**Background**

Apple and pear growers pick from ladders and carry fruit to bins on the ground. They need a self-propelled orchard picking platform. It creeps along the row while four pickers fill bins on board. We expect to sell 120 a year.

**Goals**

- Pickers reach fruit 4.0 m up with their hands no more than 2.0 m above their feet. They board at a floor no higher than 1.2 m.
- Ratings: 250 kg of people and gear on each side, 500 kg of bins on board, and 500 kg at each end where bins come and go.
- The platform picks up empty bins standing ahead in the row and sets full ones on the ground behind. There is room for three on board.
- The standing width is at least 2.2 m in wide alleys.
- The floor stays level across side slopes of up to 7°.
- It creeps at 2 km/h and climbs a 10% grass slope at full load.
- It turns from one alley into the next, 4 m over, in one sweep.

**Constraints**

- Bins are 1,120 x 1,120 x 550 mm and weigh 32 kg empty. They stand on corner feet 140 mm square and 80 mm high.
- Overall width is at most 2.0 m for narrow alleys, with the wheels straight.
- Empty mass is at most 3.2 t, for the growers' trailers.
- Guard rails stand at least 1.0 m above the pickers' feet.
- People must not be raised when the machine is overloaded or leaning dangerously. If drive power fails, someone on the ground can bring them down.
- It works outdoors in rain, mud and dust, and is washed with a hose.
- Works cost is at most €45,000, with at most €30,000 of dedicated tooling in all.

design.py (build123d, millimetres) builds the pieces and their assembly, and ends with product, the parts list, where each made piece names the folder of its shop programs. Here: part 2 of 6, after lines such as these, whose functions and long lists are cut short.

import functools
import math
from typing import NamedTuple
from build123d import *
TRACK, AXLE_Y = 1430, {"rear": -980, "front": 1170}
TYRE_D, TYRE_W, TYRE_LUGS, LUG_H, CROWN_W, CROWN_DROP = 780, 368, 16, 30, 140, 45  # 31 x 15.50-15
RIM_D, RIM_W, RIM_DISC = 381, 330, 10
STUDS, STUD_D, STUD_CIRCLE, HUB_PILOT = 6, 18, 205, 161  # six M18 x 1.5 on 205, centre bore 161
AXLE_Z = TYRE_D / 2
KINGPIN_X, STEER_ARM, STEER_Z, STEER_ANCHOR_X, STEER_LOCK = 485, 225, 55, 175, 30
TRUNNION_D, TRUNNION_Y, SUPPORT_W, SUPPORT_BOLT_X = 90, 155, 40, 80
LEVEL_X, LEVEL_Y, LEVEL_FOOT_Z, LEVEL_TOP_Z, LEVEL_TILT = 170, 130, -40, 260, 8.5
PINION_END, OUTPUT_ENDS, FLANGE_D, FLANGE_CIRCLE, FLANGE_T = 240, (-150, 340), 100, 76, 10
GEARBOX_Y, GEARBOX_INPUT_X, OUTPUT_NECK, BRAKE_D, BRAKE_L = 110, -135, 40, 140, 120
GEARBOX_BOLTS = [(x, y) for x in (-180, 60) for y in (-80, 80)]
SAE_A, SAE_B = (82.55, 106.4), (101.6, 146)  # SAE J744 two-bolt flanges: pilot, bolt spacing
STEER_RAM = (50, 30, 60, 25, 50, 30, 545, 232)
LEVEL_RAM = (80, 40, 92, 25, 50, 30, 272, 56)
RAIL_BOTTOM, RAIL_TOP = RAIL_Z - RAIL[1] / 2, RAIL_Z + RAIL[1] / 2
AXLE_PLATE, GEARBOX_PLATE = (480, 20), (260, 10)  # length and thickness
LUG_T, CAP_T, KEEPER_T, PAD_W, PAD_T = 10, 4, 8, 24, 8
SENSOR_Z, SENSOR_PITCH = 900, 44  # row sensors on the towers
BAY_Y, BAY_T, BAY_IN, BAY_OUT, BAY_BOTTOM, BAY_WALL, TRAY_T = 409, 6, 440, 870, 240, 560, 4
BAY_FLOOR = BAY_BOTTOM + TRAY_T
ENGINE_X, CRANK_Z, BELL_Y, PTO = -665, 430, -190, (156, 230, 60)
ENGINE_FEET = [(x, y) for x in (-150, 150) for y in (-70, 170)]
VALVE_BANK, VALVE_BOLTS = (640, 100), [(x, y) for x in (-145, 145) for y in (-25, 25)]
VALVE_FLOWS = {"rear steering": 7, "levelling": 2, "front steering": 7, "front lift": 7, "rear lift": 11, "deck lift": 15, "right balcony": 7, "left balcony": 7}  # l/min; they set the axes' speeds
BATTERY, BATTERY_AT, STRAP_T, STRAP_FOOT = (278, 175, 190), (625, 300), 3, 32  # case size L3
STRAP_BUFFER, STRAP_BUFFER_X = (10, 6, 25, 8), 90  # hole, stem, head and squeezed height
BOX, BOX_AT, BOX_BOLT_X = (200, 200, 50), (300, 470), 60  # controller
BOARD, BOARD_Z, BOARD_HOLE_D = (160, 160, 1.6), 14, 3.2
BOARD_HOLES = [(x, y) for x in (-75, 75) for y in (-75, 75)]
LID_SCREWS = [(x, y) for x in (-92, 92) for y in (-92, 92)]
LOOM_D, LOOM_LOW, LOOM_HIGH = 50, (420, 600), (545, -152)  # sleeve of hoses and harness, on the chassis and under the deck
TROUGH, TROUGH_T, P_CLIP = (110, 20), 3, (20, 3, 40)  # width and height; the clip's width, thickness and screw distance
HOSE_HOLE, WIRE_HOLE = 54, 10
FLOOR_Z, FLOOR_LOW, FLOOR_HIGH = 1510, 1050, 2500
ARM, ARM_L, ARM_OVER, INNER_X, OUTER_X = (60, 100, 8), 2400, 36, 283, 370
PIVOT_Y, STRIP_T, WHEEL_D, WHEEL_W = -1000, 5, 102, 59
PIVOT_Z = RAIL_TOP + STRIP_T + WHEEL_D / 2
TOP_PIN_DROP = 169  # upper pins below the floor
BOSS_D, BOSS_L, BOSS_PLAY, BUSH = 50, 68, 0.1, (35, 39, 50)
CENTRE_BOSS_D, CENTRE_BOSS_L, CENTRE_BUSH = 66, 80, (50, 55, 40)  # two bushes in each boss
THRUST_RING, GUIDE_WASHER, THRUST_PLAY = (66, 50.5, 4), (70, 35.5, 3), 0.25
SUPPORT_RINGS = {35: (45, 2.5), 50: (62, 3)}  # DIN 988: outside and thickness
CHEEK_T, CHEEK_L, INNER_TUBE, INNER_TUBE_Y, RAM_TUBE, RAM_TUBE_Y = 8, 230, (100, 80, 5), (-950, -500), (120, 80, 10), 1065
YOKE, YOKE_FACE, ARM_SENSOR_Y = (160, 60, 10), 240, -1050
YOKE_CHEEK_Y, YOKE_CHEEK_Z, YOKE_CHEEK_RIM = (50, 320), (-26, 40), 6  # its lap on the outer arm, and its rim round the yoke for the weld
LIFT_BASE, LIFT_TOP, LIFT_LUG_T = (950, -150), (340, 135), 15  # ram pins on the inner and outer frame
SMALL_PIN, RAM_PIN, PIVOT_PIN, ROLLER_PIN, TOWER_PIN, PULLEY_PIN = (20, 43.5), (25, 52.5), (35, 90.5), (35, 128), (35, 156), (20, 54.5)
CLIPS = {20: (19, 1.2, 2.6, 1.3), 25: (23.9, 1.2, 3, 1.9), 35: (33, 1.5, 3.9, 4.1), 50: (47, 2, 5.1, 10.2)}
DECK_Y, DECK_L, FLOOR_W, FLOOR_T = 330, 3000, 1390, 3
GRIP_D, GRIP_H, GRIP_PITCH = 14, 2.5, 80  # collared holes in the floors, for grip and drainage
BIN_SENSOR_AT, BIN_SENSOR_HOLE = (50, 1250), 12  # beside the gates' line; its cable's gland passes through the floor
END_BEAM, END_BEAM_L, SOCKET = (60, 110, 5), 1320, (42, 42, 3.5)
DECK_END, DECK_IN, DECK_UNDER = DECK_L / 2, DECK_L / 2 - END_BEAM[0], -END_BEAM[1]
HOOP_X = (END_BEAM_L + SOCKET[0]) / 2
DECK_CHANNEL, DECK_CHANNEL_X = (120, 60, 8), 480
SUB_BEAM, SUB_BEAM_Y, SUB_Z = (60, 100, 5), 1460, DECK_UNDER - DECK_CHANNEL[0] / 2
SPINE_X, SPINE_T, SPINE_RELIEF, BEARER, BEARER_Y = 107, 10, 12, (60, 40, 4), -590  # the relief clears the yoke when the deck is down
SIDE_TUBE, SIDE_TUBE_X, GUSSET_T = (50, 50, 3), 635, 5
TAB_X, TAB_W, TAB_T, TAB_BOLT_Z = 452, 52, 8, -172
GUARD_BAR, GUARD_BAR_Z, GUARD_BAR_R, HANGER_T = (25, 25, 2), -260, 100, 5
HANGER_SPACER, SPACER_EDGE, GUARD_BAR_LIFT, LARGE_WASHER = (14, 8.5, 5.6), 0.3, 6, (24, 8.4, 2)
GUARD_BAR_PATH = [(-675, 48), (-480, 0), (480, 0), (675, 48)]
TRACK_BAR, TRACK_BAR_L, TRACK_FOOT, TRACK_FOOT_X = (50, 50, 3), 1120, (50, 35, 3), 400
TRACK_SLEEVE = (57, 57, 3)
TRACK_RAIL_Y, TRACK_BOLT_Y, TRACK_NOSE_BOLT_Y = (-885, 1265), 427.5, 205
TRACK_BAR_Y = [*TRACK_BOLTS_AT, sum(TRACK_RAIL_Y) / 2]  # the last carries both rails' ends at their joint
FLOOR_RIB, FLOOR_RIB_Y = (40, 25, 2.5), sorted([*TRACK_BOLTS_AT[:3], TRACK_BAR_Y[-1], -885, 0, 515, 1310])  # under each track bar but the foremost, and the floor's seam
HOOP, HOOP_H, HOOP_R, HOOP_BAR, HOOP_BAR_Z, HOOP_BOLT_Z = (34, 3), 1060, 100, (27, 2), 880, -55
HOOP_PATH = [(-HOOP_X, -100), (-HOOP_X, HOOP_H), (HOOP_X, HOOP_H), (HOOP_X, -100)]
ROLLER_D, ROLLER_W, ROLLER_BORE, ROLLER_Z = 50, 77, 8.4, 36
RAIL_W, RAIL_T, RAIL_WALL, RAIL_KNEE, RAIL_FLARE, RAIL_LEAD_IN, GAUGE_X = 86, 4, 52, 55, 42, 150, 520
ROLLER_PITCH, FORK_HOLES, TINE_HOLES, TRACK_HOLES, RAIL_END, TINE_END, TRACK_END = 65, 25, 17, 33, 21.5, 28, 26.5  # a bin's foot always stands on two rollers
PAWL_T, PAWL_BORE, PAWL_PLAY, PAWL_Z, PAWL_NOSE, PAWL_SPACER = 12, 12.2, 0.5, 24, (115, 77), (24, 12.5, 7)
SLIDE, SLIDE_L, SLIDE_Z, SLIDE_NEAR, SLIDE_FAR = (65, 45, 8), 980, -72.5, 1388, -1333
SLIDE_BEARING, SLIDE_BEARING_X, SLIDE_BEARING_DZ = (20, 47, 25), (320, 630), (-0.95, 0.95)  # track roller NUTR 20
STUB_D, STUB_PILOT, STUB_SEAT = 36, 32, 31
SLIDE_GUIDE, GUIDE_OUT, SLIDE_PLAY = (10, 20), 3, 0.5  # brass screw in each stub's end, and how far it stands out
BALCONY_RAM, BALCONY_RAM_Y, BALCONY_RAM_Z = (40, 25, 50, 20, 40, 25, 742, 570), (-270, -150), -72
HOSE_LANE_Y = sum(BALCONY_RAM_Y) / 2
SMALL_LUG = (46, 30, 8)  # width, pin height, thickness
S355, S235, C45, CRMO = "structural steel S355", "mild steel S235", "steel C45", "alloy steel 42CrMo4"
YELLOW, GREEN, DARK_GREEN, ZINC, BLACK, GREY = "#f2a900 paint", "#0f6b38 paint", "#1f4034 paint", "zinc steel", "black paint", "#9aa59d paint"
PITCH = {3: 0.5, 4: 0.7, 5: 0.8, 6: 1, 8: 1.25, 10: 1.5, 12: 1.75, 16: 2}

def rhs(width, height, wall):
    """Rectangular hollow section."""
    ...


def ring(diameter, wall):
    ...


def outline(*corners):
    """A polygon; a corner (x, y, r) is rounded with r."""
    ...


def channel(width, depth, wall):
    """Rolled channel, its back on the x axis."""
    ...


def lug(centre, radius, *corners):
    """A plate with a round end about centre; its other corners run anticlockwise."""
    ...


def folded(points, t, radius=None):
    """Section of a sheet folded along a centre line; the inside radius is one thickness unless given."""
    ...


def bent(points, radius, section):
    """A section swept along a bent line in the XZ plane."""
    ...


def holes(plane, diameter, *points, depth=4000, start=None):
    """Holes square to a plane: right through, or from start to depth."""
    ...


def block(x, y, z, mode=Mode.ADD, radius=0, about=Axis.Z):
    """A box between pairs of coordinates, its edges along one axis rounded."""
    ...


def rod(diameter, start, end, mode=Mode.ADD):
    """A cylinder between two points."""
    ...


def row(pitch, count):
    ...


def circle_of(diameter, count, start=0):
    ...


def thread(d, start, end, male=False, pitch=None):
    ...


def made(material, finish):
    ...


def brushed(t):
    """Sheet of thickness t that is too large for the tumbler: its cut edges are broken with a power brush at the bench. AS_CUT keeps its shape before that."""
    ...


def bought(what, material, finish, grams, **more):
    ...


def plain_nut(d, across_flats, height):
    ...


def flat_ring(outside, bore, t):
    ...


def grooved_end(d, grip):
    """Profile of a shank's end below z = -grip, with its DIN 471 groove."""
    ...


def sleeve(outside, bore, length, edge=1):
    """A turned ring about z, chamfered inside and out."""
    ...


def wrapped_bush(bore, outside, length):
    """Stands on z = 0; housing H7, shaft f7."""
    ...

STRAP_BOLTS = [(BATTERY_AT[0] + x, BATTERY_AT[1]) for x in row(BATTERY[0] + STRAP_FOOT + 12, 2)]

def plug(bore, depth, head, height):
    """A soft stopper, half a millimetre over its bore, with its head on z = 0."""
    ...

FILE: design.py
@made(S235, ZINC)
def make_battery_strap():
    x, low, top = (BATTERY[0] + STRAP_T) / 2 + 0.4, STRAP_T / 2, BATTERY[2] + STRAP_BUFFER[3] + STRAP_T / 2
    with BuildPart() as strap:
        extrude(Plane.XZ * folded([(-x - STRAP_FOOT, low), (-x, low), (-x, top), (x, top), (x, low), (x + STRAP_FOOT, low)], STRAP_T), 20, both=True)
        holes(Plane.XY, 9, *[(x - BATTERY_AT[0], 0) for x, _ in STRAP_BOLTS])
        holes(Plane.XY, STRAP_BUFFER[0], (-STRAP_BUFFER_X, 0), (STRAP_BUFFER_X, 0))
    return strap.part


@bought("push-in rubber buffer 25 x 10 for a 10 mm hole", "rubber EPDM", "black rubber", 5)
def make_strap_buffer():
    """Drawn as the strap squeezes it on the battery; free, its head is 10 high."""
    return plug(*STRAP_BUFFER)


@made(S235, YELLOW)
def make_battery_stop():
    with BuildPart() as strip:
        extrude(Plane.XZ * outline((-90, 0), (90, 0), (90, 24, 6), (-90, 24, 6)), TRAY_T / 2, both=True)
    return strip.part


# ---------------------------------------------------------------- axles and wheels; an axle's +y points to the vehicle's middle
AXLE = "steering drive axle with bevel gearbox and planetary hub reducers, 1410 over flanges"
HUB_FACE = TRACK / 2 - RIM_DISC - KINGPIN_X  # from the kingpin
SPINDLE_D, HUB_BORE, HUB_BEARINGS, AXLE_LUG = 70, 110, (122, 212), 21
SUPPORT_TOP = RAIL_BOTTOM - AXLE_PLATE[1] - AXLE_Z
ARM_FACE = STEER_Z - STEER_RAM[5] / 2 - 1  # the face of a steering arm under its ram's eye
EYE_FACE, FORK_FACE = LEVEL_Y - LEVEL_RAM[5] / 2 - 1, LEVEL_Y + (RAM_PIN[1] - 0.5) / 2  # of the fork for the levelling ram


@bought(AXLE, "cast iron", YELLOW, 62000)
def make_axle_housing():
    with BuildPart() as housing:
        half = [(125, 62), (200, 50), (KINGPIN_X - 150, 50), (KINGPIN_X - 100, 62)]
        with BuildSketch():
            with BuildLine():
                Polyline((-half[-1][0], 0), *[(-x, r) for x, r in reversed(half)], (-75, 95))
                ThreePointArc((-75, 95), (0, 122), (75, 95))
                Polyline((75, 95), *half, (half[-1][0], 0), (-half[-1][0], 0))
            make_face()
        revolve(axis=Axis.X)
        shoulder = TRUNNION_Y - SUPPORT_W / 2 - 0.5
        rod(TRUNNION_D + 22, (0, -shoulder, 0), (0, shoulder, 0))
        rod(TRUNNION_D, (0, -TRUNNION_Y - 25, 0), (0, TRUNNION_Y + 25, 0))
        for side in (-1, 1):  # yokes for the kingpins
            block((side * (KINGPIN_X - 110), side * (KINGPIN_X + 38)), (-38, 38), (-105, 105), radius=37)
            block((side * (KINGPIN_X - 62), side * (KINGPIN_X + 50)), (-50, 50), (-62, 62), Mode.SUBTRACT, 20, Axis.Y)
        holes(Plane.XY, 35.1, (-KINGPIN_X, 0), (KINGPIN_X, 0))
        extrude(Plane.XY.offset(ARM_FACE - AXLE_LUG) * lug((STEER_ANCHOR_X, -STEER_ARM), 28, (STEER_ANCHOR_X + 70, -25), (STEER_ANCHOR_X - 50, -25)), AXLE_LUG)
        holes(Plane.XY, RAM_PIN[0] + 0.1, (STEER_ANCHOR_X, -STEER_ARM))
        for side in (-1, 1):  # a fork on each side, so that the levelling ram stands on the left at both ends of the vehicle
            block((side * (LEVEL_X + 35), side * (LEVEL_X + 80)), (0, FORK_FACE), (LEVEL_FOOT_Z - 40, LEVEL_FOOT_Z + 24))
            block((side * (LEVEL_X - 32), side * (LEVEL_X + 60)), (2 * LEVEL_Y - FORK_FACE, FORK_FACE), (LEVEL_FOOT_Z - 40, LEVEL_FOOT_Z + 28), radius=20, about=Axis.Y)
            block((side * (LEVEL_X - 40), side * (LEVEL_X + 35)), (EYE_FACE, 2 * LEVEL_Y - EYE_FACE), (LEVEL_FOOT_Z - 50, LEVEL_FOOT_Z + 50), Mode.SUBTRACT)
            holes(Plane.XZ, RAM_PIN[0] + 0.1, (side * LEVEL_X, LEVEL_FOOT_Z), start=-FORK_FACE, depth=RAM_PIN[1])
        revolve(outline((-90, 0), (90, 0), (90, 50), (55, 98), (-55, 98), (-90, 50)), Axis.X, mode=Mode.SUBTRACT)  # room for the differential
        holes(Plane.YZ, 30.1, (0, 0))
        rod(40.1, (0, 0, 0), (0, PINION_END, 0), Mode.SUBTRACT)
    return housing.part


@bought(AXLE, "cast iron", YELLOW, 6000, threads=[thread(16, (x, 0, SUPPORT_TOP), (x, 0, SUPPORT_TOP - 32)) for x in row(2 * SUPPORT_BOLT_X, 2)])
def make_axle_support():
    with BuildPart() as support:
        extrude(Plane.XZ * lug((0, 0), 66, (105, SUPPORT_TOP - 45), (105, SUPPORT_TOP), (-105, SUPPORT_TOP), (-105, SUPPORT_TOP - 45)), SUPPORT_W / 2, both=True)
        holes(Plane.XZ, TRUNNION_D + 0.1, (0, 0))
        holes(Plane.XY, 16, *[(x, 0) for x in row(2 * SUPPORT_BOLT_X, 2)], start=SUPPORT_TOP, depth=-32)
    return support.part


@bought(AXLE, "cast iron", YELLOW, 15000)
def make_knuckle():
    """About its kingpin; the spindle points to +x."""
    with BuildPart() as knuckle:
        revolve(outline((60, 20), (250, 20), (250, SPINDLE_D / 2), (100, SPINDLE_D / 2), (100, 85), (85, 135), (60, 135)), Axis.X)
        for side in (-1, 1):
            extrude(Plane.XY.offset(side * 117.5) * lug((0, 0), 42, (70, -42), (70, 42)), 12, both=True)
            rod(35, (0, 0, side * 66), (0, 0, side * 138))
            extrude(Plane.XY.offset(side * (ARM_FACE - AXLE_LUG / 2)) * lug((0, -STEER_ARM), 25, (45, -160), (80, -120), (80, -70), (50, -70), (-5, -160)), AXLE_LUG / 2, both=True)
        holes(Plane.XY, RAM_PIN[0] + 0.1, (0, -STEER_ARM))
    return knuckle.part


STUD_PLACES = circle_of(STUD_CIRCLE, STUDS)


@bought(AXLE, "cast iron", YELLOW, 17000, threads=[thread(STUD_D, (HUB_FACE, y, z), (HUB_FACE + 36, y, z), True, 1.5) for y, z in STUD_PLACES])
def make_hub():
    """Wheel hub with its planetary stage, stub shaft and the cup of the constant-velocity joint."""
    with BuildPart() as hub:
        outside = [(104, HUB_BORE / 2), (104, 72), (HUB_FACE - 15, 78), (HUB_FACE - 15, 125), (HUB_FACE, 125), (HUB_FACE, HUB_PILOT / 2 - 0.2), (330, HUB_PILOT / 2 - 0.2, 14), (330, 0)]
        revolve(outline(*outside, (0, 0), (0, 38), (25, 38), (45, 18), (262, 18), (262, HUB_BORE / 2)), Axis.X)
        Sphere(28.1, rotation=(30, 20, 45), mode=Mode.SUBTRACT)
        for y, z in STUD_PLACES:
            rod(STUD_D, (HUB_FACE, y, z), (HUB_FACE + 36, y, z))
    return hub.part


@bought(AXLE, "bearing steel", "steel", 840)
def make_hub_bearing():
    """Taper roller bearing 32014, 70 x 110 x 25."""
    return sleeve(HUB_BORE, SPINDLE_D + 0.06, 25)


@bought(AXLE, "rubber NBR", "black rubber", 110)
def make_hub_seal():
    return sleeve(HUB_BORE, SPINDLE_D + 0.06, 12)


@bought(AXLE, "steel", "steel", 15000)
def make_differential():
    """Differential with its crown wheel and both half shafts."""
    with BuildPart() as shafts:
        revolve(outline((-KINGPIN_X, 0), (KINGPIN_X, 0), (KINGPIN_X, 15), (89.5, 15), (89.5, 30), (45, 52), (-22, 52), (-22, 58), (-33, 93), (-52, 93), (-52, 52), (-89.5, 30), (-89.5, 15), (-KINGPIN_X, 15)), Axis.X)
        with Locations((-KINGPIN_X, 0, 0), (KINGPIN_X, 0, 0)):
            Sphere(28)
    return shafts.part


FLANGE_BOLTS = circle_of(FLANGE_CIRCLE, 4, 45)


@bought(AXLE, "steel", "steel", 3200, threads=[thread(10, (x, PINION_END, z), (x, PINION_END - 14, z)) for x, z in FLANGE_BOLTS])
def make_pinion():
    with BuildPart() as pinion:
        neck = TRUNNION_Y + 25.5
        revolve(outline((0, 60), (21.5, 60), (30, 90), (20, 90), (20, neck), (26, neck), (26, PINION_END - 14), (FLANGE_D / 2, PINION_END - 14), (FLANGE_D / 2, PINION_END), (0, PINION_END)), Axis.Y)
        holes(Plane.XZ, 10, *FLANGE_BOLTS, start=-PINION_END, depth=14)
    return pinion.part


@bought(AXLE, "steel", YELLOW, 4500)
def make_tie_rod():
    with BuildPart() as tie:
        rod(28, (-KINGPIN_X, 0, 0), (KINGPIN_X, 0, 0))
        for x in (-KINGPIN_X, KINGPIN_X):
            rod(48, (x, 0, -15), (x, 0, 15.8))
            rod(RAM_PIN[0], (x, 0, 0), (x, 0, 43))
            rod(34, (x, 0, 16.2 + AXLE_LUG), (x, 0, 43))
    return tie.part


WHEEL = "wheel 13LB x 15 with lug tyre 31 x 15.50-15, six studs on 205"


@bought(WHEEL, "rubber NR", "black rubber", 36000)
def make_tyre():
    r, w, seat, bead, crown = TYRE_D / 2, TYRE_W / 2, RIM_D / 2, RIM_W / 2, CROWN_W / 2
    bar = [(-18, 130), (-18, 90), (90, 10), (w + 5, -30), (w + 5, 10), (100, 52)]
    feet = [(Plane.XY.rotated((360 / TYRE_LUGS * (k + stagger), 0, 0)).offset(r - 140), side) for side, stagger in ((1, 0), (-1, 0.5)) for k in range(TYRE_LUGS)]
    lugs = [extrude(foot * outline(*[(side * x, y) for x, y in bar]), 150, dir=foot.z_dir) for foot, side in feet]
    with BuildPart() as tyre:
        add(lugs)
        tread = [(w - 12, r - 120), (w, r - 90), (w, r - CROWN_DROP - 14), (w - 14, r - CROWN_DROP + 5), (crown, r)]
        wall = [(bead, seat), (bead, seat + 18), (w, seat + 60, 40), (w, r - LUG_H - CROWN_DROP, 50), (crown, r - LUG_H, 70)]
        air = [(bead - 20, seat), (w - 16, seat + 65), (w - 16, r - LUG_H - CROWN_DROP - 15, 35), (crown, r - LUG_H - 20)]
        for half, mode in ((tread, Mode.INTERSECT), (wall, Mode.ADD), (air, Mode.SUBTRACT)):
            revolve(outline(*half, *[(-p[0], *p[1:]) for p in reversed(half)]), Axis.X, mode=mode)
    return tyre.part


@bought(WHEEL, "steel", "#e4e6e3 paint", 19000)
def make_rim():
    seat, bead = RIM_D / 2, RIM_W / 2
    with BuildPart() as rim:
        outside = [(60, seat - 22), (95, seat), (bead, seat), (bead, seat + 16), (bead + 9, seat + 18)]
        inside = [(bead + 9, seat + 12), (bead + 5, seat - 5), (97, seat - 5), (62, seat - 27)]
        turned = lambda points: [(-x, r) for x, r in reversed(points)]
        revolve(outline(*turned(outside), *outside, *inside, (0, seat - 27), (0, HUB_PILOT / 2), (-RIM_DISC, HUB_PILOT / 2), (-RIM_DISC, seat - 27), *turned(inside)), Axis.X)
        holes(Plane.YZ, STUD_D + 0.5, *STUD_PLACES)
    return rim.part


@bought("wheel nut M18 x 1.5", "steel", ZINC, 35, threads=[thread(STUD_D, (0, 0, 0), (0, 0, 18), pitch=1.5)])
def make_wheel_nut():
    return plain_nut(STUD_D, 24, 18)


# ---------------------------------------------------------------- gearbox, engine and hydraulics
GEARBOX = "two-speed transfer gearbox with 600 N m spring-applied brake on its output shaft, and 12 V shift actuator with a switch for each gear"
GEARBOX_TOP = RAIL_BOTTOM - GEARBOX_PLATE[1] - AXLE_Z
MOTOR_BOLTS = [(GEARBOX_INPUT_X, z) for z in row(SAE_B[1], 2)]


@bought(GEARBOX, "cast iron", BLACK, 44000, threads=[thread(12, (x, y, GEARBOX_TOP), (x, y, GEARBOX_TOP - 26)) for x, y in GEARBOX_BOLTS] + [thread(12, (x, -GEARBOX_Y, z), (x, 24 - GEARBOX_Y, z)) for x, z in MOTOR_BOLTS])
def make_gearbox_case():
    with BuildPart() as case:
        block((-215, 122), (-GEARBOX_Y, GEARBOX_Y), (-122, GEARBOX_TOP), radius=25, about=Axis.Y)
        rod(BRAKE_D, (0, GEARBOX_Y, 0), (0, GEARBOX_Y + BRAKE_L, 0))  # the brake holds the wheels in either gear and between them
        rod(80, (0, GEARBOX_Y, 0), (0, OUTPUT_ENDS[1] - OUTPUT_NECK, 0))
        rod(56, (148, -95, 40), (148, 95, 40))  # shift actuator
        block((110, 150), (50, 90), (20, 60))
        block((-200, 112), (-80, 80), (-112, 112), Mode.SUBTRACT, 25, Axis.Y)
        holes(Plane.XZ, 40.1, (0, 0))
        rod(35.1, (GEARBOX_INPUT_X, -GEARBOX_Y, 0), (GEARBOX_INPUT_X, GEARBOX_Y - 8, 0), Mode.SUBTRACT)
        rod(SAE_B[0] + 0.05, (GEARBOX_INPUT_X, -GEARBOX_Y, 0), (GEARBOX_INPUT_X, 11 - GEARBOX_Y, 0), Mode.SUBTRACT)
        holes(Plane.XY, 12, *GEARBOX_BOLTS, start=GEARBOX_TOP, depth=-26)
        holes(Plane.XZ, 12, *MOTOR_BOLTS, start=GEARBOX_Y, depth=-24)
    return case.part


@bought(GEARBOX, "steel", "steel", 11000, threads=[thread(10, (x, end, z), (x, end - math.copysign(14, end), z)) for x, z in FLANGE_BOLTS for end in OUTPUT_ENDS])
def make_gearbox_output():
    with BuildPart() as shaft:
        rear, front = ([(106, 20), (20, 20), (20, end - OUTPUT_NECK + 0.5), (26, end - OUTPUT_NECK + 0.5), (26, end - 14), (FLANGE_D / 2, end - 14), (FLANGE_D / 2, end), (0, end)] for end in map(abs, OUTPUT_ENDS))
        revolve(outline(*front, *[(r, -y) for r, y in reversed(rear)]), Axis.Y)
        for end in OUTPUT_ENDS:
            holes(Plane.XZ, 10, *FLANGE_BOLTS, start=-end, depth=math.copysign(14, end))
    return shaft.part


def keyed_stub(diameter, start, end, mode=Mode.ADD):
    """SAE B shaft along y, with its key."""
    rod(diameter, (0, start, 0), (0, end, 0), mode)
    block((-diameter / 7, diameter / 7), (start, end), (0, diameter / 2 + 2.8), mode)


@bought(GEARBOX, "steel", "steel", 2600)
def make_gearbox_input():
    with BuildPart() as shaft:
        rod(35, (0, 12 - GEARBOX_Y, 0), (0, GEARBOX_Y - 8.5, 0))
        rod(57, (0, -20, 0), (0, 20, 0))
        rod(45, (0, -79.5, 0), (0, 79.5, 0))
        keyed_stub(22.25, 12 - GEARBOX_Y, 48 - GEARBOX_Y, Mode.SUBTRACT)
    return shaft.part


def two_bolt_flange(standard, bolt, thick):
    """SAE flange behind y = 0, its pilot toward +y and its bolts one above the other."""
    pilot, spacing = standard
    with BuildSketch(Plane.XZ) as flange:
        SlotCenterToCenter(spacing, 2.6 * bolt, rotation=90)
        Circle(pilot / 2 + 9)
    extrude(flange.sketch, thick)
    rod(pilot, (0, 0, 0), (0, 9, 0))
    holes(Plane.XZ, bolt + 1.5, *[(0, z) for z in row(spacing, 2)])


MOTOR = "axial piston hydraulic motor 28 cm3, SAE B, 250 bar"
FLANGE_THICK = 14


@bought(MOTOR, "cast iron", BLACK, 13000)
def make_drive_motor():
    with BuildPart() as motor:
        rod(112, (0, -FLANGE_THICK, 0), (0, -150, 0))
        block((-58, 58), (-195, -150), (-55, 55), radius=12, about=Axis.Y)
        two_bolt_flange(SAE_B, 12, FLANGE_THICK)
        rod(22.3, (0, 9, 0), (0, -40, 0), Mode.SUBTRACT)
        rod(84, (0, -39.5, 0), (0, -130.5, 0), Mode.SUBTRACT)
    return motor.part


@bought(MOTOR, "steel", "steel", 3500)
def make_motor_shaft():
    with BuildPart() as shaft:
        rod(83, (0, -40, 0), (0, -130, 0))  # cylinder block
        rod(22.2, (0, -40, 0), (0, 14, 0))
        keyed_stub(22.2, 14, 46)
    return shaft.part


CARDAN_L = AXLE_Y["front"] - PINION_END - OUTPUT_ENDS[1]
CARDAN_Y = [end + math.copysign(CARDAN_L / 2, end) for end in OUTPUT_ENDS]


@bought("cardan shaft 590 long, 100 mm flanges, 900 N m", "steel", BLACK, 8500)
def make_cardan_shaft():
    with BuildPart() as shaft:
        rod(48, (0, -CARDAN_L / 2, 0), (0, CARDAN_L / 2, 0))
        for side in (-1, 1):
            rod(FLANGE_D, (0, side * CARDAN_L / 2, 0), (0, side * (CARDAN_L / 2 - FLANGE_T), 0))
            y = side * (CARDAN_L / 2 - 70)
            rod(30, (-40, y, 0), (40, y, 0))  # cross of the joint
            rod(30, (0, y, -40), (0, y, 40))
        holes(Plane.XZ, 10.5, *FLANGE_BOLTS)
    return shaft.part


ENGINE = "four-cylinder diesel power pack 28 kW at 3000 rpm with cooler, air cleaner, silencer, alternator, starter, harness and mounts"
PUMP_BOLTS, PTO_BOLTS = [(0, z) for z in row(SAE_B[1], 2)], [(PTO[0], PTO[2] + z) for z in row(SAE_A[1], 2)]
MOUNT_H, FOOT_Z = 46, BAY_FLOOR - CRANK_Z


@bought(ENGINE, "cast iron", "#56606a paint", 118000, threads=[thread(12, (x, BELL_Y, z), (x, BELL_Y + 24, z)) for x, z in PUMP_BOLTS] + [thread(10, (x, PTO[1], z), (x, PTO[1] + 22, z)) for x, z in PTO_BOLTS])
def make_engine():
    with BuildPart() as engine:
        crankcase = [(70, -170, 15), (78, -90), (105, -70, 20), (105, 40, 30), (75, 100, 30), (75, 230), (88, 230), (88, 320), (62, 320), (56, 385, 20)]
        extrude(Plane.XZ.offset(120) * outline(*crankcase, *[(-p[0], *p[1:]) for p in reversed(crankcase)]), 380, dir=(0, 1, 0))
        revolve(outline((0, BELL_Y), (105, BELL_Y), (150, -150), (150, -120), (0, -120)), Axis.Y)  # flywheel housing
        block((-100, PTO[0] + 55), (PTO[1], 280), (-25, 190), radius=30, about=Axis.Y)  # timing case
        for x in (-108, 108):
            rod(52, (x, -90, 280), (x, 215, 280))  # manifolds
        block((70, 135), (-20, 80), (140, 235), radius=12)  # injection pump
        rod(76, (-128, -120, 50), (-128, 50, 50))  # starter
        rod(112, (-125, 150, 170), (-125, 280, 170))  # alternator
        rod(110, (0, 280, 0), (0, 296, 0))
        rod(70, (0, 280, 150), (0, 305, 150))  # water pump
        for x, y in ENGINE_FEET:
            block((x / 3, x * 1.2), (y - 30, y + 30), (FOOT_Z + MOUNT_H, FOOT_Z + MOUNT_H + 14))
        holes(Plane.XY, 78, *[(0, 70 + y) for y in row(88, 4)], start=60, depth=170)  # cylinders
        rod(150, (0, -105, 0), (0, 225, 0), Mode.SUBTRACT)
        rod(SAE_B[0] + 0.05, (0, BELL_Y, 0), (0, BELL_Y + 11, 0), Mode.SUBTRACT)
        rod(SAE_A[0] + 0.05, PTO, (PTO[0], PTO[1] + 11, PTO[2]), Mode.SUBTRACT)
        holes(Plane.XZ, 12, *PUMP_BOLTS, start=-BELL_Y, depth=-24)
        holes(Plane.XZ, 10, *PTO_BOLTS, start=-PTO[1], depth=-22)
    return engine.part


@bought(ENGINE, "rubber NR", "black rubber", 300, threads=[thread(10, (0, 0, 0), (0, 0, 16))])
def make_engine_mount():
    with BuildPart() as mount:
        revolve(Plane.XZ * outline((5, 0), (28, 0), (28, 4), (23, MOUNT_H / 2, 40), (28, MOUNT_H - 4), (28, MOUNT_H), (0, MOUNT_H), (0, 16), (5, 16)), Axis.Z)
    return mount.part


@bought(ENGINE, "PA6", "#e8e8e0 plastic", 600)
def make_fan():
    with BuildPart() as fan:
        rod(80, (0, 0, 0), (0, 26, 0))
        with Locations(*[Rot(Y=60 * k) * Pos(0, 13, 95) * Rot(Z=18) for k in range(6)]):
            Box(66, 3, 130)
    return fan.part


@bought(ENGINE, "aluminium", BLACK, 13000)
def make_radiator():
    """Water radiator and oil cooler side by side, on arms from the engine."""
    with BuildPart() as radiator:
        block((-175, 175), (345, 400), (-120, 400), radius=8, about=Axis.X)
        with Locations(*[(x, y, 140) for x in row(22, 15) for y in (345, 400)]):
            Box(10, 10, 420, mode=Mode.SUBTRACT)
        block((-175, 175), (316, 345), (-110, 390))  # shroud round the fan
        block((-172, 172), (319, 345), (-107, 387), Mode.SUBTRACT)
        rod(338, (0, 316, 150), (0, 319, 150), Mode.SUBTRACT)
        rod(36, (0, 260, 345), (0, 352, 345))
        for x in (-60, 60):
            rod(30, (x, 260, -70), (x, 352, -70))
    return radiator.part


@bought(ENGINE, "PP", "black plastic", 1800)
def make_air_cleaner():
    with BuildPart() as cleaner:
        rod(130, (105, -380, 280), (105, -135, 280))
        fillet(cleaner.edges().filter_by(GeomType.CIRCLE), 12)
        rod(138, (105, -330, 280), (105, -318, 280))
        rod(36, (112, -140, 280), (112, -90, 280))
    return cleaner.part


@bought(ENGINE, "steel", "blackened steel", 4200)
def make_silencer():
    with BuildPart() as silencer:
        rod(120, (-112, -370, 280), (-112, -135, 280))
        fillet(silencer.edges().filter_by(GeomType.CIRCLE), 15)
        rod(36, (-112, -140, 280), (-112, -90, 280))
        rod(38, (-120, -300, 280), (-120, -300, FOOT_Z - 20))  # tail pipe
        rod(34, (-120, -300, 280), (-120, -300, FOOT_Z - 20), Mode.SUBTRACT)
    return silencer.part


@bought("variable piston pump 28 cm3, SAE B, 250 bar, 12 V proportional control", "cast iron", BLACK, 24000)
def make_drive_pump():
    with BuildPart() as pump:
        rod(110, (0, -FLANGE_THICK, 0), (0, -60, 0))
        block((-75, 75), (-205, -55), (-54, 54), radius=15, about=Axis.Y)
        rod(40, (52, -190, 70), (52, -70, 70))  # control coils
        two_bolt_flange(SAE_B, 12, FLANGE_THICK)
    return pump.part


@bought("gear pump 11 cm3, SAE A, 180 bar", "aluminium", "aluminium", 4200)
def make_gear_pump():
    with BuildPart() as pump:
        block((-42, 42), (-120, -FLANGE_THICK), (-38, 38), radius=22, about=Axis.Y)
        two_bolt_flange(SAE_A, 10, FLANGE_THICK)
    return pump.part


VALVE_SECTIONS, VALVE_PITCH, VALVE_PORT_Y, VALVE_TOP, MANIFOLD_L = len(VALVE_FLOWS), 44, 14, 136, 360
VALVES = (f"valve bank, pressure-compensated proportional sections 12 V 18 W with spools for {', '.join(map(str, VALVE_FLOWS.values()))} l/min, G 1/4 ports, "
          "priority, unloading, relief and port relief valves, holding valves on the second section, return filter, 180 bar")


@bought(VALVES, "steel", "blackened steel", 26000, threads=[thread(8, (x, y, 0), (x, y, 18)) for x, y in VALVE_BOLTS])
def make_valve_bank():
    with BuildPart() as bank:
        block(row(MANIFOLD_L, 2), (-42, 42), (0, 80))
        for x in row(VALVE_PITCH, VALVE_SECTIONS):
            block((x - 21, x + 21), (-34, 34), (80, 128))
            rod(38, (x, -88, 104), (x, 88, 104))
            for y in (-VALVE_PORT_Y, VALVE_PORT_Y):
                rod(21, (x, y, 120), (x, y, VALVE_TOP))
        holes(Plane.XY, 8, *VALVE_BOLTS, start=0, depth=18)
    return bank.part


# ---------------------------------------------------------------- electrics
@bought("starter battery 12 V 70 Ah, L3", "PP", "black plastic", 17500)
def make_battery():
    with BuildPart() as battery:
        block(row(BATTERY[0], 2), row(BATTERY[1], 2), (0, BATTERY[2]), radius=8)
        for x in (-110, 110):
            block((x - 30, x + 30), (-BATTERY[1] / 2, -40), (BATTERY[2] - 20, BATTERY[2]), Mode.SUBTRACT)
            rod(18, (x, -63, BATTERY[2] - 20), (x, -63, BATTERY[2] - 2))
    return battery.part


ENCLOSURE = "sealed die-cast enclosure 200 x 200 x 55 with cable glands, IP67"
GLAND_X, GLAND_Z = row(34, 5), 30


@bought(ENCLOSURE, "aluminium", "grey paint", 900, threads=[thread(6, (x, 0, 0), (x, 0, 9)) for x in row(2 * BOX_BOLT_X, 2)] + [thread(3, (x, y, BOARD_Z), (x, y, BOARD_Z - 8)) for x, y in BOARD_HOLES]
        + [thread(4, (x, y, BOX[2]), (x, y, BOX[2] - 12)) for x, y in LID_SCREWS])
def make_controller_box():
    with BuildPart() as box:
        block(row(BOX[0], 2), row(BOX[1], 2), (0, BOX[2]), radius=8)
        block(row(BOX[0] - 6, 2), row(BOX[1] - 6, 2), (3, BOX[2]), Mode.SUBTRACT, 5)
        for points, diameter, height in ((LID_SCREWS, 13, BOX[2]), (BOARD_HOLES, 7, BOARD_Z), ([(x, 0) for x in row(2 * BOX_BOLT_X, 2)], 14, 10.5)):
            for x, y in points:
                rod(diameter, (x, y, 0), (x, y, height))
        for x in GLAND_X:
            rod(24, (x, BOX[1] / 2, GLAND_Z), (x, BOX[1] / 2 + 18, GLAND_Z))
            rod(14, (x, BOX[1] / 2 - 4, GLAND_Z), (x, BOX[1] / 2 + 18, GLAND_Z), Mode.SUBTRACT)
        holes(Plane.XY, 6, *[(x, 0) for x in row(2 * BOX_BOLT_X, 2)], start=0, depth=9)
        holes(Plane.XY, 3, *BOARD_HOLES, start=BOARD_Z, depth=-8)
        holes(Plane.XY, 4, *LID_SCREWS, start=BOX[2], depth=-12)
    return box.part


@bought(ENCLOSURE, "aluminium", "grey paint", 350)
def make_controller_lid():
    with BuildPart() as lid:
        block(row(BOX[0], 2), row(BOX[1], 2), (0, 4), radius=8)
        holes(Plane.XY, 4.5, *LID_SCREWS)
    return lid.part


@made("FR4", "green plastic")
def make_controller_board():
    with BuildPart() as board:
        with BuildSketch():
            Rectangle(*BOARD[:2])
        extrude(amount=BOARD[2])
        holes(Plane.XY, BOARD_HOLE_D, *BOARD_HOLES)
    return board.part


def panel_neck(d, deep):
    """Collar on z = 0 and the threaded body behind the panel."""
    rod(d + 7.5, (0, 0, 0), (0, 0, 0.4 * d))
    rod(d, (0, 0, 0), (0, 0, -14))
    rod(0.8 * d, (0, 0, -14), (0, 0, -deep))


NECK_22, NECK_12 = [thread(22, (0, 0, 0), (0, 0, -14), True, 1.5)], [thread(12, (0, 0, 0), (0, 0, -14), True, 0.75)]


@bought("emergency stop button 22 mm, 40 mm head, twist release, 1 NC, 10 A", "PA6", "red plastic", 45, threads=NECK_22)
def make_stop_button():
    with BuildPart() as button:
        revolve(Plane.XZ * outline((0, 0), (9, 0), (9, 20), (20, 20), (20, 39, 9), (0, 39)), Axis.Z)
        panel_neck(22, 40)
    return button.part


def turn_switch(handle):
    with BuildPart() as switch:
        block((-4, 4), row(handle, 2), (0, 30), radius=3)
        panel_neck(22, 40)
    return switch.part


@bought("battery isolator switch 12 V 100 A with 30 A fused tap, 22 mm", "PA6", "red plastic", 110, threads=NECK_22)
def make_isolator():
    return turn_switch(46)

@bought("pull knob with Bowden cable, 22 mm", "PA6", "red plastic", 180, threads=NECK_22)
def make_lowering_knob():
    """Lowers the deck when the engine has stopped"""
    with BuildPart() as knob:
        revolve(Plane.XZ * outline((0, 0), (5, 0), (5, 22), (15, 22), (15, 34, 5), (0, 34)), Axis.Z)
        panel_neck(22, 40)
    return knob.part


@bought("panel buzzer 12 V 1 W, 95 dB, 22 mm", "PA6", "black plastic", 35, threads=NECK_22)
def make_buzzer():
    """Sounds while the deck comes down, and at too much tilt or load"""
    with BuildPart() as buzzer:
        revolve(Plane.XZ * outline((0, 0), (14, 0), (14, 16, 3), (4, 16), (4, 12), (0, 12)), Axis.Z)
        panel_neck(22, 40)
    return buzzer.part


@bought("key switch off-run-start 12 V 15 A, 22 mm", "PA6", "black plastic", 70, threads=NECK_22)
def make_key_switch():
    return turn_switch(24)


@bought("Hall-effect drive lever 5 V, friction hold, 22 mm", "PA6", "black plastic", 220, threads=NECK_22)
def make_drive_lever():
    with BuildPart() as lever:
        rod(9, (0, 0, 0), (0, 0, 85))
        with Locations((0, 0, 95)):
            Sphere(18)
        panel_neck(22, 40)
    return lever.part


@bought("engine display 12 V 1 W: speed, oil pressure, coolant temperature, 22 mm stud", "PA6", "black plastic", 150, threads=NECK_22)
def make_engine_gauge():
    with BuildPart() as gauge:
        revolve(Plane.XZ * outline((0, 0), (34, 0), (34, 18, 3), (28, 18), (28, 15), (0, 15)), Axis.Z)
        panel_neck(22, 30)
    return gauge.part


@bought("sealed toggle switch (on)-off-(on) 12 V 10 A, 12 mm", "brass", "chrome", 25, threads=NECK_12)
def make_toggle_switch():
    with BuildPart() as switch:
        rod(5, (0, 0, 0), (0, 0, 26))
        panel_neck(12, 28)
    return switch.part


@bought("panel nut M22 x 1.5", "brass", "nickel", 8, threads=[thread(22, (0, 0, 0), (0, 0, 5), pitch=1.5)])
def make_panel_nut():
    return plain_nut(22, 27, 5)


@bought("panel nut M12 x 0.75", "brass", "nickel", 3, threads=[thread(12, (0, 0, 0), (0, 0, 5), pitch=0.75)])
def make_switch_nut():
    return plain_nut(12, 17, 5)


SENSOR_FOOT = 5


def sensor_foot():
    block((-14, 14), row(SENSOR_PITCH + 16, 2), (0, SENSOR_FOOT), radius=6)
    holes(Plane.XY, 5.5, *[(0, y) for y in row(SENSOR_PITCH, 2)])


@bought("ultrasonic row sensor 12 V 0.5 W, 0.3 to 3 m, flange mount", "PBT-GF30", "black plastic", 120)
def make_row_sensor():
    with BuildPart() as sensor:
        revolve(Plane.XZ * outline((0, 0), (14, 0), (14, 55), (11, 55), (11, 52), (0, 52)), Axis.Z)
        sensor_foot()
    return sensor.part


@bought("ultrasonic proximity switch 12 V 0.5 W, 30 to 250 mm, flange mount", "PBT-GF30", "black plastic", 70)
def make_bin_sensor():
    """Looks up at a bin that stands in the gates' way"""
    with BuildPart() as sensor:
        revolve(Plane.XZ * outline((0, -10), (5, -10), (5.5, -9), (5.5, 0), (13, 0), (13, 26), (10, 26), (10, 24), (0, 24)), Axis.Z)
        sensor_foot()
    return sensor.part


@bought("two-axis tilt sensor 12 V 0.5 W, flange mount", "PBT-GF30", "black plastic", 90)
def make_tilt_sensor():
    with BuildPart() as sensor:
        block((-22, 22), (-15, 15), (0, 22), radius=5)
        sensor_foot()
    return sensor.part


LIMIT_SWITCH, PLUNGER_Z, PLUNGER_L = "sealed limit switch with sprung plunger, 1 NC, 12 V 3 A", 34, SUB_Z - GUARD_BAR_Z - GUARD_BAR[1] / 2


@bought(LIMIT_SWITCH, "zinc", "grey paint", 110)
def make_limit_switch():
    with BuildPart() as switch:
        block((-14, 20), (-15, 15), (0, 46), radius=3)
        sensor_foot()
        rod(10.1, (-14, 0, PLUNGER_Z), (0, 0, PLUNGER_Z), Mode.SUBTRACT)
        rod(14.1, (0, 0, PLUNGER_Z), (4 + GUARD_BAR_LIFT + 2, 0, PLUNGER_Z), Mode.SUBTRACT)
    return switch.part


@bought(LIMIT_SWITCH, "steel", "blackened steel", 50)
def make_switch_plunger():
    with BuildPart() as plunger:
        rod(10, (-PLUNGER_L, 0, PLUNGER_Z), (0, 0, PLUNGER_Z))
        rod(14, (0, 0, PLUNGER_Z), (4, 0, PLUNGER_Z))
    return plunger.part


# ---------------------------------------------------------------- scissor; both frames are drawn about the centre shaft
SCISSOR_ANGLE, SCISSOR_LOW, SCISSOR_HIGH = (math.degrees(math.asin((z - TOP_PIN_DROP - PIVOT_Z) / ARM_L)) for z in (FLOOR_Z, FLOOR_LOW, FLOOR_HIGH))
TOP_ROLLER_Y = PIVOT_Y + ARM_L * math.cos(math.radians(SCISSOR_ANGLE))
INNER_FACE = INNER_X - ARM[0] / 2
THRUST_X = INNER_X + (CENTRE_BOSS_L + THRUST_RING[2]) / 2 + THRUST_PLAY
OUTER_BOSS_X = 2 * THRUST_X - INNER_X
SHAFT_GRIP = OUTER_BOSS_X + CENTRE_BOSS_L / 2 + SUPPORT_RINGS[CENTRE_BUSH[0]][1] + THRUST_PLAY


@made(S355, YELLOW)
def make_outer_arm():
    with BuildPart() as arm:
        extrude(Plane.XZ * rhs(*ARM), ARM_L / 2 + ARM_OVER, both=True)
        holes(Plane.YZ, BOSS_D, *[(y, 0) for y in row(ARM_L, 2)])
        holes(Plane.YZ, CENTRE_BOSS_D, (0, 0))
        holes(Plane.XY, 5, *[(0, ARM_SENSOR_Y + y) for y in row(SENSOR_PITCH, 2)], start=0, depth=ARM[1])  # for the sensor of the deck's height
    return arm.part


@made(S355, YELLOW)
def make_inner_arm():
    with BuildPart() as arm:
        extrude(Plane.XZ.offset(ARM_L / 2 + ARM_OVER) * rhs(*ARM), ARM_L + ARM_OVER - 70, dir=(0, 1, 0))
        holes(Plane.YZ, BOSS_D, (-ARM_L / 2, 0))
        holes(Plane.YZ, CENTRE_BOSS_D, (0, 0))
    return arm.part


@made(S355, YELLOW)
def make_boss():
    return sleeve(BOSS_D - BOSS_PLAY, BUSH[1], BOSS_L)


@made(S355, YELLOW)
def make_centre_boss():
    return sleeve(CENTRE_BOSS_D - BOSS_PLAY, CENTRE_BUSH[1], CENTRE_BOSS_L)


@bought("wrapped composite bush 50 x 55 x 40", "mild steel strip with sintered bronze and PTFE lining", "tin-plated steel", 124)
def make_centre_bush():
    return wrapped_bush(*CENTRE_BUSH)


@made(S355, YELLOW)
def make_roller_cheek():
    with BuildPart() as cheek:
        extrude(Plane.YZ * lug((0, 0), 38, (-CHEEK_L, 42), (-CHEEK_L, -42)), CHEEK_T / 2, both=True)
        holes(Plane.YZ, PIVOT_PIN[0], (0, 0))
    return cheek.part


@made(S355, YELLOW)
def make_inner_tube():
    with BuildPart() as tube:
        extrude(Plane.YZ * rhs(*INNER_TUBE), INNER_FACE, both=True)
    return tube.part


@made(S355, YELLOW)
def make_ram_tube():
    with BuildPart() as tube:
        extrude(Plane.YZ * rhs(*RAM_TUBE), INNER_FACE - CHEEK_T, both=True)
    return tube.part


@made(S355, YELLOW)
def make_frame_gusset():
    tube, cheek, cheek_end = RAM_TUBE_Y - RAM_TUBE[0] / 2, INNER_FACE - CHEEK_T, ARM_L / 2 - CHEEK_L - 6
    with BuildPart() as plate:
        extrude(outline((cheek, tube), (cheek - 120, tube), (cheek - 120, tube - 12), (INNER_FACE - 12, tube - 180), (INNER_FACE, tube - 180), (INNER_FACE, cheek_end), (cheek, cheek_end)), CHEEK_T / 2, both=True)
    return plate.part


@made(S355, YELLOW)
def make_lift_base_lug():
    back, front, under = RAM_TUBE_Y - RAM_TUBE[0] / 2, RAM_TUBE_Y + RAM_TUBE[0] / 2, -RAM_TUBE[1] / 2
    with BuildPart() as plate:
        extrude(Plane.YZ * lug(LIFT_BASE, 42, (front, under - 25), (front, under), (back, under), (back, 26), (back - 18, 26)), LIFT_LUG_T / 2, both=True)
        holes(Plane.YZ, PIVOT_PIN[0], LIFT_BASE)
    return plate.part


@made(S355, YELLOW)
def make_yoke():
    with BuildPart() as tube:
        extrude(Plane.YZ * rhs(*YOKE), OUTER_X + ARM[0] / 2, both=True)
    return tube.part


@made(S355, YELLOW)
def make_yoke_cheek():
    """Closes an end of the yoke, and takes the lift ram's torque down into the outer arm's side wall."""
    (back, front), (foot, shoulder) = YOKE_CHEEK_Y, YOKE_CHEEK_Z
    top = ARM[1] / 2 + YOKE[1] + YOKE_CHEEK_RIM
    corners = [(back, foot), (front, foot), (front, shoulder), (YOKE_FACE + YOKE_CHEEK_RIM, top), (YOKE_FACE - YOKE[0] - YOKE_CHEEK_RIM, top), (back, shoulder)]
    with BuildPart() as cheek:
        extrude(Plane.YZ * outline(*[(*corner, 10) for corner in corners]), CHEEK_T / 2, both=True)
    return cheek.part


@made(S355, YELLOW)
def make_lift_top_lug():
    face, tail, top = YOKE_FACE, YOKE_FACE - YOKE[0] + 2 * YOKE[2], ARM[1] / 2 + YOKE[1]
    with BuildPart() as plate:
        extrude(Plane.YZ * lug(LIFT_TOP, 42, (tail, top + 20), (tail, top), (face, top), (face, -16), (face + 15, -16)), LIFT_LUG_T / 2, both=True)
        holes(Plane.YZ, PIVOT_PIN[0], LIFT_TOP)
    return plate.part


@made(CRMO, ZINC)
def make_centre_shaft():
    end = grooved_end(CENTRE_BUSH[0], SHAFT_GRIP)
    with BuildPart() as shaft:
        revolve(Plane.XZ * outline(*end, *[(r, -z) for r, z in reversed(end)]), Axis.Z)
    return shaft.part


@made("phosphor bronze", "bronze")
def make_thrust_ring():
    return sleeve(*THRUST_RING, SPACER_EDGE)


@made("phosphor bronze", "bronze")
def make_guide_washer():
    """Runs between a roller cheek and its keeper, and takes the scissor's side load."""
    return sleeve(*GUIDE_WASHER, SPACER_EDGE)


@made(C45, ZINC)
def make_scissor_roller():
    return sleeve(WHEEL_D, BUSH[1], WHEEL_W)


# ---------------------------------------------------------------- deck; its origin is the middle of the floor
@made(S355, YELLOW)
def make_deck_channel():
    with BuildPart() as beam:
        extrude(Plane((0, 0, 0), (0, 0, 1), (0, -1, 0)) * channel(*DECK_CHANNEL), DECK_END, both=True)
        holes(Plane.YZ, BOSS_D, (round(TOP_ROLLER_Y - DECK_Y), 0))  # reaches the roller's circlip
    return beam.part


@made(S355, YELLOW)
def make_sub_beam():
    with BuildPart() as beam:
        extrude(Plane.YZ * rhs(*SUB_BEAM), DECK_CHANNEL_X - DECK_CHANNEL[2], both=True)
        holes(Plane.XZ, 5, *[(x, 0) for x in row(SENSOR_PITCH, 2)], start=0, depth=-SUB_BEAM[0])
    return beam.part


@made(S355, YELLOW)
def make_bearer():
    with BuildPart() as tube:
        extrude(Plane.YZ * rhs(*BEARER), DECK_CHANNEL_X - DECK_CHANNEL[2], both=True)
    return tube.part


@made(S355, YELLOW)
def make_top_lug():
    back = DECK_Y - SUB_BEAM_Y + SUB_BEAM[0] / 2 - PIVOT_Y
    with BuildPart() as plate:
        extrude(Plane.YZ * lug((0, 0), 36, (back, 39), (back, -39)), LUG_T / 2, both=True)
        holes(Plane.YZ, PIVOT_PIN[0], (0, 0))
    return plate.part


def spine(ram_y):
    """Carries the floor; its ends duck under the balconies' channels, and a balcony's ram passes through it."""
    top, end, belly = -FLOOR_T - FLOOR_RIB[1], SUB_BEAM_Y - SUB_BEAM[0] / 2, DECK_UNDER - DECK_CHANNEL[2]
    gooseneck = [(1140, belly, 60), (1260, SUB_Z - 42, 40), (end, SUB_Z - 42), (end, belly - 12), (1322, belly - 12, 15), (1322, top)]
    relief = [(-54, belly + SPINE_RELIEF, 20), (110, belly + SPINE_RELIEF, 40), (170, belly, 40)]
    with BuildPart() as plate:
        with BuildSketch(Plane.YZ):
            add(outline(*gooseneck, *[(-p[0], *p[1:]) for p in reversed(gooseneck)], (-480, belly, 40), (-380, -178, 40), (-90, -178, 20), *relief))
            with Locations(((ram_y + HOSE_LANE_Y) / 2, BALCONY_RAM_Z)):
                RectangleRounded(118, 56, 20, mode=Mode.SUBTRACT)
        extrude(amount=SPINE_T / 2, both=True)
    return plate.part


@made(S355, YELLOW)
def make_right_spine():
    return spine(BALCONY_RAM_Y[0])


@made(S355, YELLOW)
def make_left_spine():
    return spine(BALCONY_RAM_Y[1])


def small_lug():
    """Stands on z = 0; its pin lies along y."""
    width, height, thick = SMALL_LUG
    with BuildPart() as plate:
        extrude(Plane.XZ * lug((0, height), width / 2 - 2, (-width / 2, 0), (width / 2, 0)), thick / 2, both=True)
        holes(Plane.XZ, SMALL_PIN[0], (0, height))
    return plate.part


@made(S355, YELLOW)
def make_balcony_lug():
    return small_lug()


@made(S355, YELLOW)
def make_end_beam():
    with BuildPart() as beam:
        extrude(Plane.YZ * rhs(*END_BEAM), END_BEAM_L / 2, both=True)
        holes(Plane.XZ, STUB_PILOT, *[(side * x, SLIDE_Z + dz - DECK_UNDER / 2) for side in (-1, 1) for x, dz in zip(SLIDE_BEARING_X, SLIDE_BEARING_DZ)])
    return beam.part


@made(S355, YELLOW)
def make_hoop_socket():
    with BuildPart() as socket:
        extrude(rhs(*SOCKET), END_BEAM[1] / 2, both=True)
        holes(Plane.YZ, 9, (0, 0), start=0, depth=SOCKET[0])
    return socket.part


@made(S355, YELLOW)
def make_side_tube():
    with BuildPart() as tube:
        extrude(Plane.XZ * rhs(*SIDE_TUBE), DECK_IN + 20, both=True)
    return tube.part


def gusset(hole):
    out = SIDE_TUBE_X + SIDE_TUBE[0] / 2
    with BuildPart() as plate:
        extrude(Plane.XZ * outline((DECK_CHANNEL_X, 0), (DECK_CHANNEL_X, -100), (out, -SIDE_TUBE[1], 6), (out, 0)), GUSSET_T / 2, both=True)
        holes(Plane.XZ, hole, (LOOM_HIGH[0], LOOM_HIGH[1] - DECK_UNDER))
    return plate.part


@made(S355, YELLOW)
def make_deck_gusset():
    return gusset(WIRE_HOLE)  # for a switch's cable


@made(S355, YELLOW)
def make_loom_gusset():
    return gusset(HOSE_HOLE)  # for the console's hoses


@made(S235, YELLOW)
def make_loom_bracket():
    """Carries a clip of the loom at the origin"""
    back, end = DECK_CHANNEL_X - LOOM_HIGH[0], P_CLIP[2] + 15
    with BuildPart() as plate:
        extrude(outline((back, -20), (end, -15, 6), (end, 15, 6), (back, 20)), -GUSSET_T)
        holes(Plane.XY, 9, (P_CLIP[2], 0))
    return plate.part


@made(S355, YELLOW)
def make_deck_tab():
    with BuildPart() as tab:
        with BuildSketch(Plane.XZ):
            with Locations((0, -124)):
                RectangleRounded(TAB_W, 208, 6)
        extrude(amount=TAB_T / 2, both=True)
        holes(Plane.XZ, 8, (0, TAB_BOLT_Z))
    return tab.part


@made(S355, YELLOW)
def make_floor_rib():
    with BuildPart() as rib:
        extrude(Plane.YZ * rhs(*FLOOR_RIB), FLOOR_W / 2 - 10, both=True)
    return rib.part


def grip_floor(width, length, columns, rows):
    """Its top is on z = 0; each hole has a collar drawn up round it."""
    with BuildSketch() as blank:
        Rectangle(width, length)
    places = [(x, y) for x in columns for y in rows]
    with BuildSketch() as collars:
        with Locations(*places):
            Circle((GRIP_D + FLOOR_T) / 2)
    extrude(blank.sketch, -FLOOR_T)
    extrude(collars.sketch, GRIP_H)
    holes(Plane.XY, GRIP_D, *places, depth=20)


BALCONY_GRIPS = row(GRIP_PITCH, 7), row(GRIP_PITCH, 35)
DECK_GRIPS = row(GRIP_PITCH, 8), [y for y in BALCONY_GRIPS[1] if all(abs(abs(y) - abs(bar)) > TRACK_FOOT[0] / 2 + GRIP_D for bar in TRACK_BAR_Y)]


@made(S235, YELLOW)
@brushed(FLOOR_T)
def make_floor_plate():
    """One half of the deck's floor; the seam runs along the middle."""
    with BuildPart() as plate:
        grip_floor(FLOOR_W / 2, 2 * DECK_IN, *DECK_GRIPS)
        holes(Plane.XY, 5, *[(BIN_SENSOR_AT[0] - FLOOR_W / 4, BIN_SENSOR_AT[1] + y) for y in row(SENSOR_PITCH, 2)])
        holes(Plane.XY, BIN_SENSOR_HOLE, (BIN_SENSOR_AT[0] - FLOOR_W / 4, BIN_SENSOR_AT[1]))
    return plate.part


def slide_stub(reach):
    """Its shoulder lies on an end beam at z = 0, and its pilot is welded into both of the beam's walls."""
    seat = reach - STUB_SEAT
    groove, (floor, t, *_) = seat + SLIDE_BEARING[2], CLIPS[SLIDE_BEARING[0]]
    r, pilot, (screw, deep) = SLIDE_BEARING[0] / 2, (STUB_PILOT - BOSS_PLAY) / 2, SLIDE_GUIDE
    with BuildPart() as stub:
        root = [(0, -END_BEAM[0]), (pilot - 3, -END_BEAM[0]), (pilot, 3 - END_BEAM[0]), (pilot, 0), (STUB_D / 2, 0), (STUB_D / 2, seat)]
        revolve(Plane.XZ * outline(*root, (r, seat), (r, groove), (floor / 2, groove), (floor / 2, groove + t + 0.1), (r, groove + t + 0.1), (r, reach - 1), (r - 1, reach), (0, reach)), Axis.Z)
        holes(Plane.XY, screw, (0, 0), start=reach, depth=-deep - 3)
        holes(Plane.XY, screw - PITCH[screw], (0, 0), start=reach, depth=-deep - 6)
    return stub.part


NEAR_REACH, FAR_REACH = (DECK_IN - abs(y) - SLIDE[2] - GUIDE_OUT - SLIDE_PLAY for y in (SLIDE_NEAR, SLIDE_FAR))


@made(S355, YELLOW)
def make_short_stub():
    return slide_stub(NEAR_REACH)


@made(S355, YELLOW)
def make_long_stub():
    return slide_stub(FAR_REACH)


@bought("sealed yoke-type track roller NUTR 20, 20 x 47 x 25, 33 kN static", "bearing steel", "steel", 245)
def make_slide_bearing():
    bore, outside, width = SLIDE_BEARING
    with BuildPart() as bearing:
        extrude(ring(27, (27 - bore) / 2), width)
        extrude(Plane.XY.offset(0.5) * ring(outside, (outside - bore) / 2), width - 1)
    return bearing.part


@bought("brass slotted set screw DIN 551 M10 x 20 with locking patch", "brass", "brass", 10, threads=[thread(SLIDE_GUIDE[0], (0, 0, 0), (0, 0, -SLIDE_GUIDE[1]), True)])
def make_slide_guide():
    """Guides the channel's web. It is set to the welded balcony's width, up to 3 either way, before that slides in."""
    d, length = SLIDE_GUIDE
    with BuildPart() as screw:
        rod(d, (0, 0, 0), (0, 0, -length))
        chamfer(screw.edges().filter_by(GeomType.CIRCLE), 0.8)
        block(row(1.6, 2), row(d, 2), (-3, 0), Mode.SUBTRACT)
    return screw.part


@made(S355, YELLOW)
def make_track_foot():
    with BuildPart() as foot:
        extrude(Plane.YZ * rhs(*TRACK_FOOT), 60, both=True)
    return foot.part


@made(S355, YELLOW)
def make_track_bar():
    with BuildPart() as bar:
        extrude(Plane.YZ * rhs(*TRACK_BAR), TRACK_BAR_L / 2, both=True)
        holes(Plane.XY, 9, (-GAUGE_X, 0), (GAUGE_X, 0), start=0, depth=TRACK_BAR[1])  # the nuts go in by the open ends
    return bar.part


@made(S355, YELLOW)
def make_track_sleeve():
    with BuildPart() as tube:
        extrude(Plane.YZ * rhs(*TRACK_SLEEVE), 38, both=True)
    return tube.part


@made(S235, ZINC)
def make_guard_bar():
    """Anti-crush bar under each end of the deck."""
    with BuildPart() as bar:
        bent(GUARD_BAR_PATH, GUARD_BAR_R, rhs(*GUARD_BAR))
    return bar.part


@made(S235, ZINC)
def make_guard_hanger():
    """Its slot lets the bar rise against the limit switch."""
    drop = GUARD_BAR_Z - TAB_BOLT_Z - 8
    with BuildPart() as strap:
        with BuildSketch(Plane.XZ):
            add(lug((0, 0), 17, (-9, drop), (9, drop)))
            with Locations((0, -GUARD_BAR_LIFT / 2)):
                SlotCenterToCenter(GUARD_BAR_LIFT - 0.5, HANGER_SPACER[0] + 0.8, rotation=90, mode=Mode.SUBTRACT)
        extrude(amount=HANGER_T / 2, both=True)
    return strap.part


@made(S355, ZINC)
def make_hanger_spacer():
    return sleeve(*HANGER_SPACER, SPACER_EDGE)


@bought("large washer ISO 7093 M8", "steel", ZINC, 6)
def make_washer():
    return flat_ring(*LARGE_WASHER)


def coped_tube(size, length, copes):
    """A round tube along x between two axes; the ends named in copes are hollowed to a tube of that diameter standing along z."""
    with BuildPart() as tube:
        ends = [side * (length / 2 - (math.sqrt(cope ** 2 - (size[0] - 2 * size[1]) ** 2) / 2 if cope else 0)) for side, cope in zip((-1, 1), copes)]
        extrude(Plane.YZ.offset(round(ends[0], 1)) * ring(*size), round(ends[1], 1) - round(ends[0], 1))
        for side, cope in zip((-1, 1), copes):
            if cope:
                holes(Plane.XY, cope, (side * length / 2, 0))
    return tube.part


@made(S355, GREEN)
def make_end_hoop():
    with BuildPart() as hoop:
        bent(HOOP_PATH, HOOP_R, ring(*HOOP))
        holes(Plane.YZ, 9, (0, HOOP_BOLT_Z))
    return hoop.part


@made(S355, GREEN)
def make_hoop_bar():
    return coped_tube(HOOP_BAR, 2 * HOOP_X, (HOOP[0], HOOP[0]))


# ---------------------------------------------------------------- roller rails; a rail's origin is the middle of its underside, its guide lip on +x
def roller_rail(count, end, lip, bolts=(), pawls=()):
    x, low, half = (RAIL_W - RAIL_T) / 2, RAIL_T / 2, ROLLER_PITCH * (count - 1) / 2 + end
    outer = [(x, RAIL_KNEE), (x + RAIL_FLARE, RAIL_KNEE + RAIL_FLARE)] if lip else [(x, RAIL_WALL)]
    with BuildPart() as rail:
        extrude(Plane.XZ * folded([(-x, RAIL_WALL), (-x, low), (x, low), *outer], RAIL_T), half, both=True)
        holes(Plane.YZ, 8.5, *[(y, ROLLER_Z) for y in row(ROLLER_PITCH, count)])
        if bolts:
            holes(Plane.XY, 9, *[(0, y) for y in bolts])
        if pawls:
            holes(Plane.YZ, PAWL_SPACER[1], *[(y, PAWL_Z) for y in pawls])
        for side in (-1, 1) if lip else ():  # the lip's corners lead the bin in
            flare, edge = Plane((x, 0, RAIL_KNEE), (0, 1, 0), (1, 0, -1)), 1.5 * RAIL_FLARE
            extrude(flare * outline((side * half, 14), (side * half, edge), (side * (half - RAIL_LEAD_IN), edge)), RAIL_T, both=True, mode=Mode.SUBTRACT)
    return rail.part


FORK_PAWL_Y = ROLLER_PITCH * (FORK_HOLES / 2 - 3)  # from the rail's middle, between two rollers
TRACK_PAWL_Y = [ROLLER_PITCH * k for k in (2 - TRACK_HOLES / 2, TRACK_HOLES / 2 - 7)]  # three bins stand between the two


@made(S355, GREEN)
@brushed(RAIL_T)
def make_fork_rail():
    return roller_rail(FORK_HOLES, RAIL_END, True, pawls=row(2 * FORK_PAWL_Y, 2))


@made(S355, GREEN)
@brushed(RAIL_T)
def make_track_rail():
    return roller_rail(TRACK_HOLES, TRACK_END, True, row(2 * TRACK_BOLT_Y, 2) + row(2 * TRACK_NOSE_BOLT_Y, 2), [y for pawl in TRACK_PAWL_Y for y in (-pawl, pawl)])


@made(S355, GREEN)
def make_tine():
    return roller_rail(TINE_HOLES, TINE_END, False)


ROLLER_WALL, ROLLER_DRAFT, ROLLER_RIBS, ROLLER_RIB_T = 3.2, 0.6, 6, 2.2


@made("PP-GF30", "black plastic")  # it takes up no water, and so keeps its end play in the rail outdoors
def make_roller():
    """Rim and hub joined by a middle web and by ribs, which spread the load along the straight bore; it parts at the web."""
    r, half, taper = ROLLER_D / 2, ROLLER_W / 2, ROLLER_W / 2 * math.tan(math.radians(ROLLER_DRAFT))
    hub, web, rib = ROLLER_BORE / 2 + ROLLER_WALL, 1.5, ROLLER_RIB_T / 2
    upper = [(r - taper, half - 1), (r - ROLLER_WALL + taper, half - 1), (r - ROLLER_WALL, web), (hub + taper, web), (hub, half), (ROLLER_BORE / 2, half)]
    rib_section = outline((rib, 0), (rib - taper, half - 3), (taper - rib, half - 3), (-rib, 0), (taper - rib, 3 - half), (rib - taper, 3 - half))
    with BuildPart() as roller:
        revolve(Plane.XZ * outline((r, 0), *upper, *[(x, -z) for x, z in reversed(upper)]), Axis.Z)
        for k in range(ROLLER_RIBS):
            face = Plane.XZ.rotated((0, 0, 360 / ROLLER_RIBS * k))
            extrude(face.offset(hub - 1) * rib_section, r - hub - 1, dir=face.z_dir)
    return roller.part
